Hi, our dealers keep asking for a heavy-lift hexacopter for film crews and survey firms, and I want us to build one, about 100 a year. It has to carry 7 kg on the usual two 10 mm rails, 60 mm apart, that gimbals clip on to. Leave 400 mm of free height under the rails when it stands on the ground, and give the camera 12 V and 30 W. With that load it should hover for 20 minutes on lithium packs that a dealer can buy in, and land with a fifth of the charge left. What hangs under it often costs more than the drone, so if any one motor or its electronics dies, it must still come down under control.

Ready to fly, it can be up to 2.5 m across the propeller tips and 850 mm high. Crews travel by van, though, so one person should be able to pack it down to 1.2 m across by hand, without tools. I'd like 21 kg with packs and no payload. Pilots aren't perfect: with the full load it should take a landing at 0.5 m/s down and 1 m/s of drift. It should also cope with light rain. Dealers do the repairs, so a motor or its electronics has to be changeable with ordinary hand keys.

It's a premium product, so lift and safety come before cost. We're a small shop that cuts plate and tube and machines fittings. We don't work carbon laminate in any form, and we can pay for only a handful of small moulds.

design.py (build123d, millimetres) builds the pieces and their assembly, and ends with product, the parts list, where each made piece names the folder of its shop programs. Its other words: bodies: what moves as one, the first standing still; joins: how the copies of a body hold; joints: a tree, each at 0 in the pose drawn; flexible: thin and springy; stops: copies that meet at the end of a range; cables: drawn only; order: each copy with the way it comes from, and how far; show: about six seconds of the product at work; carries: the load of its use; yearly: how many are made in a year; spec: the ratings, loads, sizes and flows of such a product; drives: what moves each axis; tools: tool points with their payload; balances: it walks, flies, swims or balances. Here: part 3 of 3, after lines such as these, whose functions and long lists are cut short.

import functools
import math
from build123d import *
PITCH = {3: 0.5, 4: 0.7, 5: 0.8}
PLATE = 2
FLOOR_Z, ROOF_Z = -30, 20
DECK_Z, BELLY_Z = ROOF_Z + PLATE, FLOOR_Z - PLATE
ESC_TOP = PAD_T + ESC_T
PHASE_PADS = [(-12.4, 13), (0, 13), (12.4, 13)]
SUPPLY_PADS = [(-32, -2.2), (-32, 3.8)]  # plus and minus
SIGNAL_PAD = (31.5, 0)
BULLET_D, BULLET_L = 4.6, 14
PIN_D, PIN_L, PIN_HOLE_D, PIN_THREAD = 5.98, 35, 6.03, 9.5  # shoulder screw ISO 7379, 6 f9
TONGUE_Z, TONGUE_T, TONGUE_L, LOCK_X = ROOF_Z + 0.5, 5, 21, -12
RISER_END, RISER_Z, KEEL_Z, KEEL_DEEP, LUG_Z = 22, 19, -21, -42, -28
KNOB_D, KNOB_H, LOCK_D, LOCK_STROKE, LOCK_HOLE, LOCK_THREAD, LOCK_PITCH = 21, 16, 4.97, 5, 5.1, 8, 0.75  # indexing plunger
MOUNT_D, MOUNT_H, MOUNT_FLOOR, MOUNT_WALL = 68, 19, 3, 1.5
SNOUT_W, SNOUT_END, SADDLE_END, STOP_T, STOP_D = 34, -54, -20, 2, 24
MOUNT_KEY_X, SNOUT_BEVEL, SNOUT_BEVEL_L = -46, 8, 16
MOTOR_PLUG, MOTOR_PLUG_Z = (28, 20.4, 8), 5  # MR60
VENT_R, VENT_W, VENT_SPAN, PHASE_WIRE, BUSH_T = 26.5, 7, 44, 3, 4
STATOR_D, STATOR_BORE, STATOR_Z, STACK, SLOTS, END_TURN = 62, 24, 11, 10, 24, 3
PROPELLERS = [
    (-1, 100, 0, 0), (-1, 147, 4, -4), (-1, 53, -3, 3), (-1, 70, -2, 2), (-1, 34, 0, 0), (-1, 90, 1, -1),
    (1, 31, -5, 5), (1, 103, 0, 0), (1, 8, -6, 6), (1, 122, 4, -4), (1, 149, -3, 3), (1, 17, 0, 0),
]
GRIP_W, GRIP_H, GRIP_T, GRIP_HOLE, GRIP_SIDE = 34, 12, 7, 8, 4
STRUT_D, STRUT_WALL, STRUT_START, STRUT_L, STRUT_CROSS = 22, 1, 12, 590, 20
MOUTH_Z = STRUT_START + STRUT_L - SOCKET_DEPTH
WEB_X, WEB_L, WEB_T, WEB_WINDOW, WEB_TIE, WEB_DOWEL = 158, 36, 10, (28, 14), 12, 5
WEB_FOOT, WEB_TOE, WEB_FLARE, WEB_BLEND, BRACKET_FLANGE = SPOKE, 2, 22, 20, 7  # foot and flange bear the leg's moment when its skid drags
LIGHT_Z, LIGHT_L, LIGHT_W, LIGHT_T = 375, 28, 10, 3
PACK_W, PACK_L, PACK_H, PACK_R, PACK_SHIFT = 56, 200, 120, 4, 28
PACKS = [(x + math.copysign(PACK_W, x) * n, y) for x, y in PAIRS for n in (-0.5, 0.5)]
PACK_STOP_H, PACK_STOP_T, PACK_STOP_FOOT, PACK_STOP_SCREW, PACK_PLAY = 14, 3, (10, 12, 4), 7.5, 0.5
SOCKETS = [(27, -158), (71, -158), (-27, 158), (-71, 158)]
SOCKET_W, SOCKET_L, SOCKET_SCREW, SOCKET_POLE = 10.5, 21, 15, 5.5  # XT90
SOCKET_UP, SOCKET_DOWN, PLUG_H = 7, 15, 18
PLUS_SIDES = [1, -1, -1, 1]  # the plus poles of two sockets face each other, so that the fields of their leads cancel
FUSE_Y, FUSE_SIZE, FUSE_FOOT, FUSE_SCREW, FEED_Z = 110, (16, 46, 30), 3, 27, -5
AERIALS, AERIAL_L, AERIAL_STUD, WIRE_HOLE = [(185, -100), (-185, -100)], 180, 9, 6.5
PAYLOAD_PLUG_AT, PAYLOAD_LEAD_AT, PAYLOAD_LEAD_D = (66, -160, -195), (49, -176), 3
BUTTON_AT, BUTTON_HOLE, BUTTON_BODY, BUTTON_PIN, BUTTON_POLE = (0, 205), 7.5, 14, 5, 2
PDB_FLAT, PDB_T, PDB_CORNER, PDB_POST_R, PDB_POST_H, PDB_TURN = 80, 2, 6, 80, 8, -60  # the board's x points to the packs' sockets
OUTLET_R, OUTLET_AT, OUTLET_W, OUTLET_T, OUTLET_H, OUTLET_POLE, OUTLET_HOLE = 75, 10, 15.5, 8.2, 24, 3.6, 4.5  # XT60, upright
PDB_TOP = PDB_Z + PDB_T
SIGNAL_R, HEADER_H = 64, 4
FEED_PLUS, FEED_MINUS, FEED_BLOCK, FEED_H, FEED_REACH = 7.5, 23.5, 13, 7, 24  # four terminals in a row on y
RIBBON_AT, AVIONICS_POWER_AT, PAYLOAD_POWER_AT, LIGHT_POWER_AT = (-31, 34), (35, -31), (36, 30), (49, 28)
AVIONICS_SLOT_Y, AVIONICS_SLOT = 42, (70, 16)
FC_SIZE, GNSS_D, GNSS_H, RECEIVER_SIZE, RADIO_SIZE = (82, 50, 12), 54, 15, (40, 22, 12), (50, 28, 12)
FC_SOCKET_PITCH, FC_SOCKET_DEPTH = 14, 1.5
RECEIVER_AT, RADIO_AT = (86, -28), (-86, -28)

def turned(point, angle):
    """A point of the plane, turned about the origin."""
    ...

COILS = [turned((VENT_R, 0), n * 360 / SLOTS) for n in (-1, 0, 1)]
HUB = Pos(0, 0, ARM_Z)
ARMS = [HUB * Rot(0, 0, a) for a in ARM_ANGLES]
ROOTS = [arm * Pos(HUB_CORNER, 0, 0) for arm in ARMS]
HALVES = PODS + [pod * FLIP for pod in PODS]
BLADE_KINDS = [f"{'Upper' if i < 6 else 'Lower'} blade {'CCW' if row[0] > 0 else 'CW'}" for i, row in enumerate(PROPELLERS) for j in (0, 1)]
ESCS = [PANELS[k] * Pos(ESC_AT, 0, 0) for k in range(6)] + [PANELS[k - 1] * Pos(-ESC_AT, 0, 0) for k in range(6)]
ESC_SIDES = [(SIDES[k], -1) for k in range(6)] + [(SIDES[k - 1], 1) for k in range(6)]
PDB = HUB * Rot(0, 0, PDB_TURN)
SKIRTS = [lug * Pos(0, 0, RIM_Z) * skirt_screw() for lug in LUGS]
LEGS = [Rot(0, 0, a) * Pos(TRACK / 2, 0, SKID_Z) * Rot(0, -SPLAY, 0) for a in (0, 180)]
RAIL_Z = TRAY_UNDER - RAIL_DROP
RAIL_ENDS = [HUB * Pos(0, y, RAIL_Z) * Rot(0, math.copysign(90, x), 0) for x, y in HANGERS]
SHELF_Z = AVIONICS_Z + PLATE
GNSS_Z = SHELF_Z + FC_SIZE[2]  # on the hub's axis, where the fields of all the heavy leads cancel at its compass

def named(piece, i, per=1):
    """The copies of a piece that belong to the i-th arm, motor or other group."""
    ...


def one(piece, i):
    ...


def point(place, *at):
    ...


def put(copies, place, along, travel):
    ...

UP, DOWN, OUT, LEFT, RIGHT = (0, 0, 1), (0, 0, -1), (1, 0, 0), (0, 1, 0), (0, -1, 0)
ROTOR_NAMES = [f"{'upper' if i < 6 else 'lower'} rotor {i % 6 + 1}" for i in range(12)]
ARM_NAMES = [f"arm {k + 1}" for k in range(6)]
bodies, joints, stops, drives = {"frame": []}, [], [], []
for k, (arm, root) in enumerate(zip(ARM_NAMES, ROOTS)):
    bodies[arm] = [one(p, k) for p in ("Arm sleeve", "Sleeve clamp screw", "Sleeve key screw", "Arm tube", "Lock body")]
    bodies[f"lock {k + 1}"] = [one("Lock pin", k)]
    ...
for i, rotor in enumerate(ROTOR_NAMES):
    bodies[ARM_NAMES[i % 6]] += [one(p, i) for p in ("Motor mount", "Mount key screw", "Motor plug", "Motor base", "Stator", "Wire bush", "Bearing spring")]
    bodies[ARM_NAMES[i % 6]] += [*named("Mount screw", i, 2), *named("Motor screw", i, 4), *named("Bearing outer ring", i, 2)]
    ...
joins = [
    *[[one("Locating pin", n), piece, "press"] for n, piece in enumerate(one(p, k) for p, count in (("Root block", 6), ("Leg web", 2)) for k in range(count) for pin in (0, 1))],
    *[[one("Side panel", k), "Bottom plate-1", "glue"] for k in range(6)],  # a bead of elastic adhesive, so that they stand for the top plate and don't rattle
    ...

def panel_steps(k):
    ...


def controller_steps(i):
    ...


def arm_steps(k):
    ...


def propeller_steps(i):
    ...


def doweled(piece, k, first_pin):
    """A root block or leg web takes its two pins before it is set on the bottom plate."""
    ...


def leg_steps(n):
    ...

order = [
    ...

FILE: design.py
    put(named("Board post", 0, 6), HUB, UP, 10), put(named("Board screw", 0, 6), HUB, DOWN, 10),
    put(named("Battery socket", 0, 4), HUB, DOWN, 15), put(named("Socket screw", 0, 8), HUB, UP, 10),
    put(named("Pack fuse", 0, 4), HUB, UP, 10), put(named("Fuse screw", 0, 8), HUB, UP, 15), put(named("Fuse nut", 0, 8), HUB, DOWN, 10),
    put(["Control aerial-1", "Telemetry aerial-1"], HUB, DOWN, 15), put(named("Aerial nut", 0, 2), HUB, UP, 15), put("Arming button-1", HUB, UP, 20), put("Button nut-1", HUB, DOWN, 12),
    put("Lead grommet-1", HUB, UP, 10),
    put(named("Leg bracket", 0, 2), HUB, DOWN, 10), put(named("Bracket screw", 0, 4), HUB, UP, 15),
    put(named("Bay post", 0, 8), HUB, DOWN, 10), put(named("Post screw", 0, 4), HUB, UP, 15), put(named("Post stud", 0, 4), HUB, UP, 15), put(named("Spacer", 0, 4), HUB, UP, 15),
    *[step for k in range(6) for step in panel_steps(k)],
    *[step for k in range(2) for step in doweled("Leg web", k, 12)],
    {"group": "deck", "steps": [{"put": ["Top plate-1"]}, put(named("Canopy lug", 0, 6), HUB, UP, 10), put(named("Lug screw", 0, 12), HUB, DOWN, 12), put(named("Damper", 0, 4), HUB, UP, 15)]},
    put("@deck", HUB, UP, 20), put(named("Block screw", 1, 24), HUB, UP, 15), put(named("Spacer screw", 0, 4), HUB, UP, 15), put(named("Tie screw", 0, 4), HUB, UP, 70),
    {"group": "power board", "steps": [{"put": ["Distribution board-1"]}, put(named("Outlet", 0, 12), HUB, UP, 10), put(named("Feed terminal", 0, 4), HUB, UP, 10)]},
    put("@power board", HUB, UP, 60), put(named("Board screw", 1, 6), HUB, UP, 10),
    *leg_steps(0), *leg_steps(1), put("Leg light-1", LEGS[0], OUT, 10),
    {"group": "tray", "steps": [{"put": ["Battery tray-1"]}, put(named("Rail hanger", 0, 4), HUB, DOWN, 10), put(named("Hanger screw", 0, 8), HUB, UP, 12),
                                put(named("Pack stop", 0, 4), HUB, UP, 10), put(named("Stop screw", 0, 8), HUB, UP, 15), put(named("Stop nut", 0, 8), HUB, DOWN, 10),
                                put(named("Rail grommet", 0, 4), HUB, OUT, 15), put(named("Payload rail", 0, 2), HUB, OUT, 290),
                                *[put(one("Rail washer", n), end, UP, 15) for n, end in enumerate(RAIL_ENDS)], put(named("Rail pin", 0, 4), HUB, LEFT, 20),
                                put(named("Battery pad", 0, 2), HUB, UP, 10)]},
    put("@tray", HUB, DOWN, 20), put(named("Tray screw", 0, 8), HUB, DOWN, 15), put("Payload plug-1", HUB, DOWN, 10),
    *[step for k in range(6) for step in arm_steps(k)],
    *[step for i in range(12) for step in controller_steps(i)],
    put("Avionics tray-1", HUB, UP, 15), put(["Flight controller-1", "Radio receiver-1", "Telemetry radio-1"], HUB, UP, 15), put("GNSS unit-1", HUB, UP, 15),
    *[step for i in range(12) for step in propeller_steps(i)],
    {"group": "lid", "steps": [{"put": ["Canopy-1"]}, put("Canopy grip-1", SKIRTS[GRIP_SIDE], UP, 10)]},
    put("Canopy gasket-1", HUB, UP, 20), put("@lid", HUB, UP, 50),
    *[put(one(piece, n), skirt, UP, 12) for n, skirt in enumerate(SKIRTS) for piece in ("Sealing washer", "Canopy screw")],
    *[{"put": [one("Battery pack", n)], "path": [[0, 0, PACK_STOP_H], [0, math.copysign(280, y), 0]]} for n, (x, y) in enumerate(PACKS)],
    {"put": named("Battery strap", 0, 2), "in_place": "tied"},
    *[{"put": [one("Battery plug", n)], "path": [[0, 0, -15], [0, y, 0]]} for n, (x, y) in enumerate(SOCKETS)],
]


# ---------------------------------------------------------------- cables

BEND, LANE_R, CORE, LOW_Z, HIGH_Z = 3.3, 7, 1.3, -16, 12


def cable(d, colour, *runs):
    """A cable through the corners of its runs, each (body, place, points), bent round them at BEND diameters."""
    corners = [(body, (place * Pos(*at)).position) for body, place, points in runs for at in points]
    ways = [(b - a).normalized() for (_, a), (_, b) in zip(corners, corners[1:])]
    through = [(*corners[0], ways[0])]
    for (body, at), into, out in zip(corners[1:], ways, ways[1:]):
        angle, axis = into.get_angle(out), Axis((0, 0, 0), into.cross(out))
        spoke = into.cross(axis.direction) * BEND * d
        centre, steps = at - into * BEND * d * math.tan(math.radians(angle / 2)) - spoke, math.ceil(angle / 31)
        turns = [angle * n / steps for n in range(steps + 1)] if angle > 5 else [angle / 2]
        through += [(body, centre + spoke.rotate(axis, turn), into.rotate(axis, turn)) for turn in turns]
    through.append((*corners[-1], ways[-1]))
    return {"d": d, "finish": f"{colour} rubber", "through": [[body, [round(v, 2) for v in at], [round(v, 4) for v in along]] for body, at, along in through]}


def hub_cable(d, colour, *points):
    return cable(d, colour, ("frame", HUB, points))


def phase_wires(i, n):
    """From the controller, round a loop that the fold draws on, and along the tube to the motor's plug; from there through the mount's vent to a coil."""
    arm, side, lane, colour = ARM_NAMES[i % 6], 1 if i < 6 else -1, 60 * (n - 1), ("black", "yellow", "red")[n]
    pad, (y, z), at_pod = PHASE_PADS[::-side][n], turned((LANE_R, 0), lane), turned((LANE_R, 0), 60 + side * lane)
    coil, end = COILS[::-side][n], MOTOR_PLUG[0] / 2
    pole = (coil[1], MOTOR_PLUG_Z)
    return [cable(PHASE_WIRE, colour, ("frame", ESCS[i], [(*pad, ESC_TOP + BULLET_L), (*pad, ESC_TOP + BULLET_L + 24)]),
                  ("frame", ARMS[i % 6], [(195 - 6 * n, side * y, z)]), (arm, ROOTS[i % 6], [(RISER_END, side * y, z)]),
                  (arm, HALVES[i], [(MOUNT_KEY_X + 6, *at_pod), (SADDLE_END, *pole), (-end, *pole)])),
            cable(PHASE_WIRE, colour, (arm, HALVES[i], [(end, *pole), (*coil, MOTOR_PLUG_Z), (*coil, MOUNT_H + STATOR_Z - END_TURN)]))]


def controller_leads(i):
    """Plus and minus from the controller's pads down into its outlet, and its signal lead."""
    side, hand = ESC_SIDES[i]
    leads, plug = [], PDB_TOP + OUTLET_H
    for pad, pole, colour in zip(SUPPLY_PADS, (1, -1), ("red", "black")):
        lane, low = hand * (OUTLET_AT + pole * OUTLET_POLE), LOW_Z - 3 * pole
        leads.append(cable(3.5, colour, ("frame", ESCS[i], [(*pad, ESC_TOP), (*pad, ESC_TOP + 22)]),
                           ("frame", side, [(175, lane, low), (112, lane, plug + 12), (OUTLET_R, lane, plug + 12), (OUTLET_R, lane, plug)])))
    low, over, lane = FLOOR_Z + 6, PDB_TOP + HEADER_H + 8, hand * 1.1
    return leads + [cable(2, "white", ("frame", ESCS[i], [(*SIGNAL_PAD, ESC_TOP + HEADER_H), (*SIGNAL_PAD, ESC_TOP + 14)]),
                          ("frame", side, [(196, hand * 24, low), (170, hand * 7, low), (125, hand * 7, low), (100, lane, over), (SIGNAL_R, lane, over), (SIGNAL_R, lane, PDB_TOP + HEADER_H)]))]

def battery_leads(n):
    """A pack's two leads to its plug, and from the socket side by side to the distribution board, plus through the pack's fuse."""
    half, (x, y), plus = Rot(0, 0, 180 * (n // 2)), SOCKETS[n % 2], PLUS_SIDES[n % 2]
    hub, board = HUB * half, PDB * half
    face, plug, top, fuse = PACK_SHIFT - PACK_L / 2, BELLY_Z - SOCKET_DOWN - PLUG_H, BELLY_Z + SOCKET_UP, FUSE_SIZE[1] / 2
    leads = []
    for lane, near, stud, colour in ((x + plus * SOCKET_POLE, 6.5, FEED_PLUS, "red"), (x - plus * SOCKET_POLE, 13, FEED_MINUS, "black")):
        leads.append(cable(6, colour, ("frame", hub, [(lane, face, plug - 32), (lane, y, plug - 32), (lane, y, plug)])))
        rise = [(lane, y, top), (lane, y, FEED_Z)]
        if colour == "red":
            leads.append(cable(6, colour, ("frame", hub, [*rise, (lane, -FUSE_Y - fuse, FEED_Z)])))
            rise = [(lane, fuse - FUSE_Y, FEED_Z)]
        to_stud = [(66, -plus * near, FEED_Z), *((reach, -plus * stud, PDB_TOP + FEED_H) for reach in (FEED_REACH + 10, FEED_REACH))]
        leads.append(cable(6, colour, ("frame", hub, [*rise, (lane, -79, FEED_Z)]), ("frame", board, to_stud)))
    return leads


def on_board(at, *heights):
    """Points over a connector of the distribution board, in the hub."""
    return [(*turned(at, PDB_TURN), z) for z in heights]


def into_controller(socket, side, y):
    """The last corner and the end of a lead into one of the flight controller's sockets."""
    x, z = socket * FC_SOCKET_PITCH, SHELF_Z + FC_SIZE[2] / 2
    return [(x, side * y, z), (x, side * (FC_SIZE[1] / 2 - FC_SOCKET_DEPTH), z)]


def radio_leads(side, at, size, aerial):
    """A radio's three cores to the flight controller, and its coaxial lead down through a window to the aerial."""
    z, inner, outer = SHELF_Z + size[2] / 2, at[0] - side * size[0] / 2, at[0] + side * size[0] / 2
    drop = (side * 145, -39)
    run = [(inner, at[1], z), (side * 54, at[1], z), (side * 44, -42, z), *into_controller(2 * side, -1, 42)]
    return [*[cable(CORE, colour, ("frame", HUB * Pos(0, 0, n * CORE), run)) for n, colour in enumerate(("black", "red", "white"), -1)],
            hub_cable(2, "black", (outer, at[1], z), (side * 122, at[1], z), (*drop, z), (*drop, 8), (*aerial, 8), (*aerial, BELLY_Z + AERIAL_STUD))]


STRUT_TOP = STRUT_START + STRUT_L
cables = [
    *[wire for i in range(12) for n in range(3) for wire in phase_wires(i, n)],
    *[lead for i in range(12) for lead in controller_leads(i)],
    *[lead for n in range(4) for lead in battery_leads(n)],
    hub_cable(4, "grey", *on_board(RIBBON_AT, PDB_TOP + HEADER_H), *into_controller(1, 1, AVIONICS_SLOT_Y + 2)),
    hub_cable(3, "red", *on_board(AVIONICS_POWER_AT, PDB_TOP + HEADER_H, 0), *into_controller(-1, -1, AVIONICS_SLOT_Y + 2)),
    hub_cable(2.5, "black", (GNSS_D / 2, 0, GNSS_Z + 5), (50, 0, GNSS_Z + 5), (50, 40, SHELF_Z + FC_SIZE[2] / 2), *into_controller(2, 1, 40)),
    *radio_leads(1, RECEIVER_AT, RECEIVER_SIZE, AERIALS[0]), *radio_leads(-1, RADIO_AT, RADIO_SIZE, AERIALS[1]),
    *[hub_cable(CORE, colour, *[(BUTTON_AT[0] + x, BUTTON_AT[1], z) for z in (BELLY_Z + BUTTON_BODY + BUTTON_PIN, HIGH_Z)], (x, 62, HIGH_Z), (x - FC_SOCKET_PITCH, AVIONICS_SLOT_Y, HIGH_Z),
                *[(at[0] + x, *at[1:]) for at in into_controller(-1, 1, AVIONICS_SLOT_Y)]) for x, colour in ((BUTTON_POLE, "red"), (-BUTTON_POLE, "black"))],
    hub_cable(PAYLOAD_LEAD_D, "black", *on_board(PAYLOAD_POWER_AT, PDB_TOP + HEADER_H, HIGH_Z), (*PAYLOAD_LEAD_AT, HIGH_Z), (*PAYLOAD_LEAD_AT, -110), (*PAYLOAD_PLUG_AT[:2], -160), PAYLOAD_PLUG_AT),
    *[cable(CORE, colour, ("frame", HUB * Pos(0, y, 0), [*on_board(LIGHT_POWER_AT, PDB_TOP + HEADER_H, -5), (95, 0, -5), *[(WEB_X + s * (WEB_L / 2 + 2), WEB_FOOT / 2 + CORE, -19) for s in (-1, 1)]]),
            ("frame", LEGS[0] * Pos(0, y, 0), [(0, 0, STRUT_TOP + 35), (0, 0, STRUT_TOP - 2), (5, 0, STRUT_TOP - 16), (5, 0, MOUTH_Z), (-2, 0, LIGHT_Z), (STRUT_D / 2, 0, LIGHT_Z)]))
      for y, colour in ((CORE / 2, "red"), (-CORE / 2, "black"))],
]


def spin(turns, yaw=0):
    """Every rotor turns the way of its hand; for a turn about the upright, those of one hand run faster."""
    return {name: row[0] * 360 * (turns + row[0] * yaw) for name, row in zip(ROTOR_NAMES, PROPELLERS)}


def made(folder, material, finish, **more):
    return {"folder": folder, "material": material, "finish": finish, **more}


def tapped(d, pitch, start, end, male=False):
    return {"male": male, "d": d, "pitch": pitch, "from": start, "to": end}


ALUMINIUM, STRONG_ALUMINIUM, BLACK = "aluminium 6061-T6", "aluminium 7075-T6", "#17171b anodised aluminium"
MOTOR = "frameless brushless outrunner motor 6210, 24 slots, 28 magnets, 125 rpm/V, 50 V 30 A"
BLACK_PIECES = {
    ALUMINIUM: ["Side panel", "Avionics tray", "Canopy lug", "Motor mount", "Motor base", "Motor bell", "Blade cap", "Leg bracket", "Leg web", "Bay post", "Battery tray",
                "Rail hanger", "Payload rail", "Root block", "Skid tee"],
    STRONG_ALUMINIUM: ["Bottom plate", "Top plate", "Arm sleeve", "Arm tube", "Blade seat", "Strut", "Skid"],
}
PLUNGER = "spring indexing plunger with rest position, M8x0.75, pin 5 x 5"
# Screws without a lock nut, and the hinges' nuts, are set with threadlocker; those of the canopy, whose plastic it would crack, have a nylon patch instead
SCREWS = {
    "ISO7380 M3x5": ["Board screw"], "ISO7380 M3x6": ["Socket screw", "Controller screw"], "ISO7380 M3x8": ["Lug screw", "Canopy screw", "Hanger screw"],
    "ISO7380 M3x10": ["Fuse screw"], "ISO7380 M3x12": ["Stop screw"], "ISO7380 M4x8": ["End screw"], "ISO7380 M5x10": ["Pivot screw"],
    "ISO7380 M4x10": ["Block screw", "Motor screw", "Spacer screw", "Bracket screw", "Post screw", "Tray screw"], "ISO4026 M4x20": ["Post stud"],
    "ISO4762 M3x8": ["Sleeve key screw", "Mount key screw"], "ISO4762 M3x12": ["Mount screw", "Propeller screw"],
    "ISO4762 M4x16": ["Sleeve clamp screw"], "ISO4762 M4x25": ["Leg clamp screw"], "ISO4762 M4x30": ["Skid screw"], "ISO4762 M4x35": ["Strut screw"], "ISO4762 M4x60": ["Tie screw"],
    "ISO10511 M3": ["Fuse nut", "Stop nut"], "ISO10511 M4": ["Leg nut"], "ISO4035 M6x0.75": ["Aerial nut"], "ISO7089 M10": ["Rail washer"],
}

product = {
    "name": "Coaxial hexacopter",
    "yearly": 100,
    "pieces": {
        **{name: made(name.lower().replace(" ", "_"), grade, BLACK) for grade, names in BLACK_PIECES.items() for name in names},
        **{name: made(name.lower().replace(" ", "_"), "PA6-GF30", "#1b1b20 plastic") for name in sorted(set(BLADE_KINDS))},
        "Spacer": made("spacer", ALUMINIUM, "#b3202a anodised aluminium"),
        "Heat sink": made("heat_sink", "aluminium 6063-T6", "#b4b6b7 anodised aluminium"),
        "Wire bush": made("wire_bush", "silicone", "black rubber"),
        "Battery pad": made("battery_pad", "foam", "black rubber"),
        "Thermal pad": made("thermal_pad", "silicone", "grey rubber"),  # a filled grade that conducts heat
        # Both boards are varnished after their test, and the pads of their leads are potted against damp and pull
        "Controller board": made("controller_board", "FR4", "green"),
        "Distribution board": made("distribution_board", "FR4", "green"),
        "Motor shaft": made("motor_shaft", "stainless steel 303", "stainless steel"),
        "Canopy": made("canopy", "ASA", "#45444a plastic"),
        "Canopy gasket": made("canopy_gasket", "foam", "black rubber"),  # closed-cell neoprene, like the battery pads
        "Canopy grip": made("canopy_grip", "ASA", "black plastic"),
        "Bearing spacer": made("bearing_spacer", ALUMINIUM, "aluminium"),
        "Pack stop": made("pack_stop", "PA12", "black plastic"),
        "Black foot": made("foot", "rubber EPDM", "black rubber"),
        "Red foot": made("foot", "rubber EPDM", "#a3202c rubber"),
        **{name: {"bought": size, "finish": "blackened steel"} for size, names in SCREWS.items() for name in names},
        "Sink screw": {"bought": "ISO7380 M3x8", "finish": "stainless steel"},
        "Panel nut": {"bought": "CLINCH M3"},
        "Hinge pin": {"bought": "shoulder screw ISO 7379 6 x 35 M5, class 12.9", "material": "alloy steel 42CrMo4", "finish": "blackened steel", "grams": 11.8,
                      "threads": [tapped(5, PITCH[5], [0, 0, -PIN_L], [0, 0, -PIN_L - PIN_THREAD], True)]},
        "Hinge nut": {"bought": "flanged lock nut DIN 6926 M5, set with high-strength threadlocker", "material": "stainless steel 304", "finish": "blackened steel", "grams": 2,
                      "threads": [tapped(5, PITCH[5], [0, 0, 0], [0, 0, 4.7])]},
        "Hinge spring": {"bought": "pair of conical spring washers DIN 6796 6.4 x 14 x 1.5", "material": "stainless spring steel 301", "finish": "blackened steel", "grams": 2.9},
        "Hinge bush": {"bought": "plain bronze bush 6 x 10 x 8", "material": "phosphor bronze", "finish": "bronze", "grams": 3.5},
        "Hinge washer": {"bought": "phenolic friction washer 6.1 x 14 x 1", "material": "phenolic laminate", "finish": "black plastic", "grams": 0.2},
        "Lock body": {"bought": PLUNGER, "material": "stainless steel 303", "finish": "blackened steel", "grams": 7, "threads": [tapped(LOCK_THREAD, LOCK_PITCH, [0, 0, 0], [0, 0, -TONGUE_T], True)]},
        "Lock pin": {"bought": PLUNGER, "material": "stainless steel 303", "finish": "black plastic", "grams": 6},  # its knob is nylon
        "Locating pin": {"bought": "slotted spring pin ISO 8752 4 x 8", "material": "stainless spring steel 301", "finish": "stainless steel", "grams": 0.5},
        "Rail pin": {"bought": "slotted spring pin ISO 8752 3 x 16", "material": "stainless spring steel 301", "finish": "stainless steel", "grams": 0.5},
        "Bearing outer ring": {"bought": "BEARING 6800"},  # the sealed kind, 2RS; the lower one is set with retaining compound against the motor's heat
        "Bearing inner ring": {"bought": "BEARING 6800"},
        "Friction washer": {"bought": "light wave spring 14.4 x 22 x 0.3, 250 N/mm", "material": "spring steel", "finish": "steel", "flexible": True, "grams": 0.5},
        "Bearing spring": {"bought": "bearing preload wave spring 16.4 x 18.8 x 0.25, free 3.2, 53 N at 1.6", "material": "spring steel", "finish": "steel", "flexible": True, "grams": 0.3},
        "End washer": {"bought": "washer DIN 9021 M4", "material": "stainless steel 304", "finish": "stainless steel", "grams": 0.8},
        # The stator is copper on steel laminations, and the ring is steel with neodymium magnets
        "Stator": {"bought": MOTOR, "material": "copper", "finish": "#553d22 paint", "grams": 160},
        "Magnet ring": {"bought": MOTOR, "material": "steel", "finish": "blackened steel", "grams": 84},
        "Battery pack": {"bought": "lithium polymer battery 12S 44.4 V 11 Ah 10 C with protection board and thermistor", "finish": "#232327 plastic", "grams": 2500},
        "Pack fuse": {"bought": "MIDI fuse 80 A 58 V in its covered holder", "finish": "black plastic", "grams": 30},
        "Battery strap": {"bought": "hook-and-loop strap 25 x 900", "material": "fabric", "finish": "#3a3a40 fabric", "grams": 18},
        "Battery socket": {"bought": "XT90E panel socket, 90 A", "finish": "black plastic", "grams": 12,
                           "threads": [tapped(3, PITCH[3], [0, s * SOCKET_SCREW, 0], [0, s * SOCKET_SCREW, -5]) for s in (-1, 1)]},
        "Battery plug": {"bought": "XT90-S anti-spark plug, 90 A", "finish": "black plastic", "grams": 9},
        # Outlets, motor plugs and phase connectors are each a socket and its plug, and a feed terminal has its nut and lugs, drawn as one piece
        "Outlet": {"bought": "XT60 upright board connector with its plug, 60 A", "finish": "yellow plastic", "grams": 7},
        "Motor plug": {"bought": "MR60 three-pole plug and socket, 60 A", "finish": "yellow plastic", "grams": 8},
        "Feed terminal": {"bought": "board power terminal M5, 250 A, with its nut and two 8 AWG ring lugs", "material": "brass", "finish": "nickel", "grams": 18},
        "Payload plug": {"bought": "DC plug 12 V 3 A", "finish": "black plastic", "grams": 4},
        "Board post": {"bought": "hexagon standoff M3 x 8", "material": "brass", "finish": "nickel", "grams": 1.3, "threads": [tapped(3, PITCH[3], [0, 0, 0], [0, 0, PDB_POST_H])]},
        **{f"{link} aerial": {"bought": f"whip aerial {band} with bulkhead base", "finish": "black plastic", "grams": 12, "threads": [tapped(6, 0.75, [0, 0, 0], [0, 0, AERIAL_STUD], True)]}
           for link, band in (("Control", "2.4 GHz"), ("Telemetry", "433 MHz"))},
        "Arming button": {"bought": "panel push button M7, 24 V 0.5 A", "finish": "black plastic", "grams": 3, "threads": [tapped(7, 0.75, [0, 0, -PLATE], [0, 0, 3], True)]},
        "Button nut": {"bought": "panel nut M7x0.75", "material": "brass", "finish": "nickel", "grams": 0.7, "threads": [tapped(7, 0.75, [0, 0, 0], [0, 0, 1.8])]},
        "Sealing washer": {"bought": "EPDM sealing washer 3 x 7 x 0.8", "material": "rubber EPDM", "finish": "black rubber", "grams": 0.05},
        "Lead grommet": {"bought": "rubber grommet 3 x 6.5 x 2", "material": "rubber", "finish": "black rubber", "grams": 0.3},
        "Phase connector": {"bought": "3.5 mm bullet connector with its plug, 40 A", "material": "brass", "finish": "gold", "grams": 1},
        "Leg light": {"bought": "red LED marker light 12 V 0.5 W", "finish": "#a3202c plastic", "grams": 3},
        "Damper": {"bought": "silicone vibration damper ball, 7 mm necks", "material": "silicone", "finish": "blue rubber", "grams": 1.6},
        "Rail grommet": {"bought": "rubber grommet 9.5 x 14 x 8", "material": "rubber", "finish": "black rubber", "grams": 1.3},
        "Flight controller": {"bought": "flight controller with gyroscopes, accelerometers, barometer and 14 outputs, 5 V 2.5 W", "finish": "#d8641c plastic", "grams": 70},
        "GNSS unit": {"bought": "GNSS receiver with compass, 5 V 0.6 W", "finish": "white plastic", "grams": 35},
        "Radio receiver": {"bought": "radio control receiver 2.4 GHz, 5 V 0.5 W", "finish": "black plastic", "grams": 14},
        "Telemetry radio": {"bought": "telemetry radio modem 433 MHz, 5 V 1 W", "finish": "dark grey plastic", "grams": 22},
    },
    "bodies": bodies,
    "joins": joins,
    "joints": joints,
    "stops": stops,
    "drives": drives,
    # Rails. Battery: four 12S 11 Ah packs in parallel, 44.4 V (50.4 V full): 106 A in hover, and 240 A at most, where the flight controller is set to hold it.
    #   Each pack carries a quarter, 60 A at most, or 80 A once another's fuse has blown, through an XT90 anti-spark plug (the main disconnect), an 80 A fuse and 8 AWG leads; two packs are enough to hover.
    # 12 V, 3 A: a fused step-down converter on the distribution board, for the payload's plug and the leg light (twin leads).
    # 5 V, 3 A: a second fused converter, for the flight controller (six cores, with battery voltage and current), which feeds the GNSS unit and both radios.
    # 12 V and 3.3 V, 0.1 A: made on each controller board, for its gate drivers and its microcontroller.
    # Motors, 16 A rated and 30 A peak: each has its own controller board (80 V, 100 A MOSFETs, 540 uF), which limits the current by its shunt and its thermistor;
    #   three 16 AWG phase wires from bullet connectors to a plug in the pod; and a 14 AWG pair to an XT60 outlet with its own 40 A fuse.
    #   No brakes or encoders: the controller reads the back EMF and brakes through the windings.
    # Signals: twelve outputs of the flight controller run in one 14-core lead to the distribution board, and from there a twisted pair to each controller.
    # Sensors: gyroscopes, accelerometers and barometer in the flight controller; GNSS and compass on their own lead; an aerial's coaxial lead to each radio.
    # Stop: the arming button (two wires to the flight controller's safety input) and the radio's stop command cut all twelve drive signals.
    # A twisted pair or a lead of several cores is drawn as one cable, and the braided sleeve that guards each arm's wires at the fold is left off
    "cables": cables,
    "tools": [{"on": "Payload rail-1", "at": point(HUB, 0, 0, RAIL_Z), "payload_kg": 7}],
    "carries": [{"on": named("Payload rail", 0, 2), "newtons": 70}],
    "balances": True,
    "order": order,
    "show": [{"move": spin(1), "seconds": 1.5}, {"move": spin(5), "seconds": 2, "steady": True}, {"move": spin(9, 1), "seconds": 1.5, "steady": True}, {"move": spin(11), "seconds": 1.5}],
    "spec": {"grams": 21000, "volts": 50.4, "watts": 4700, "run_hours": 0.33, "loads": [{"on": "Motor mount-1", "newtons": 137, "way": UP}]},
}
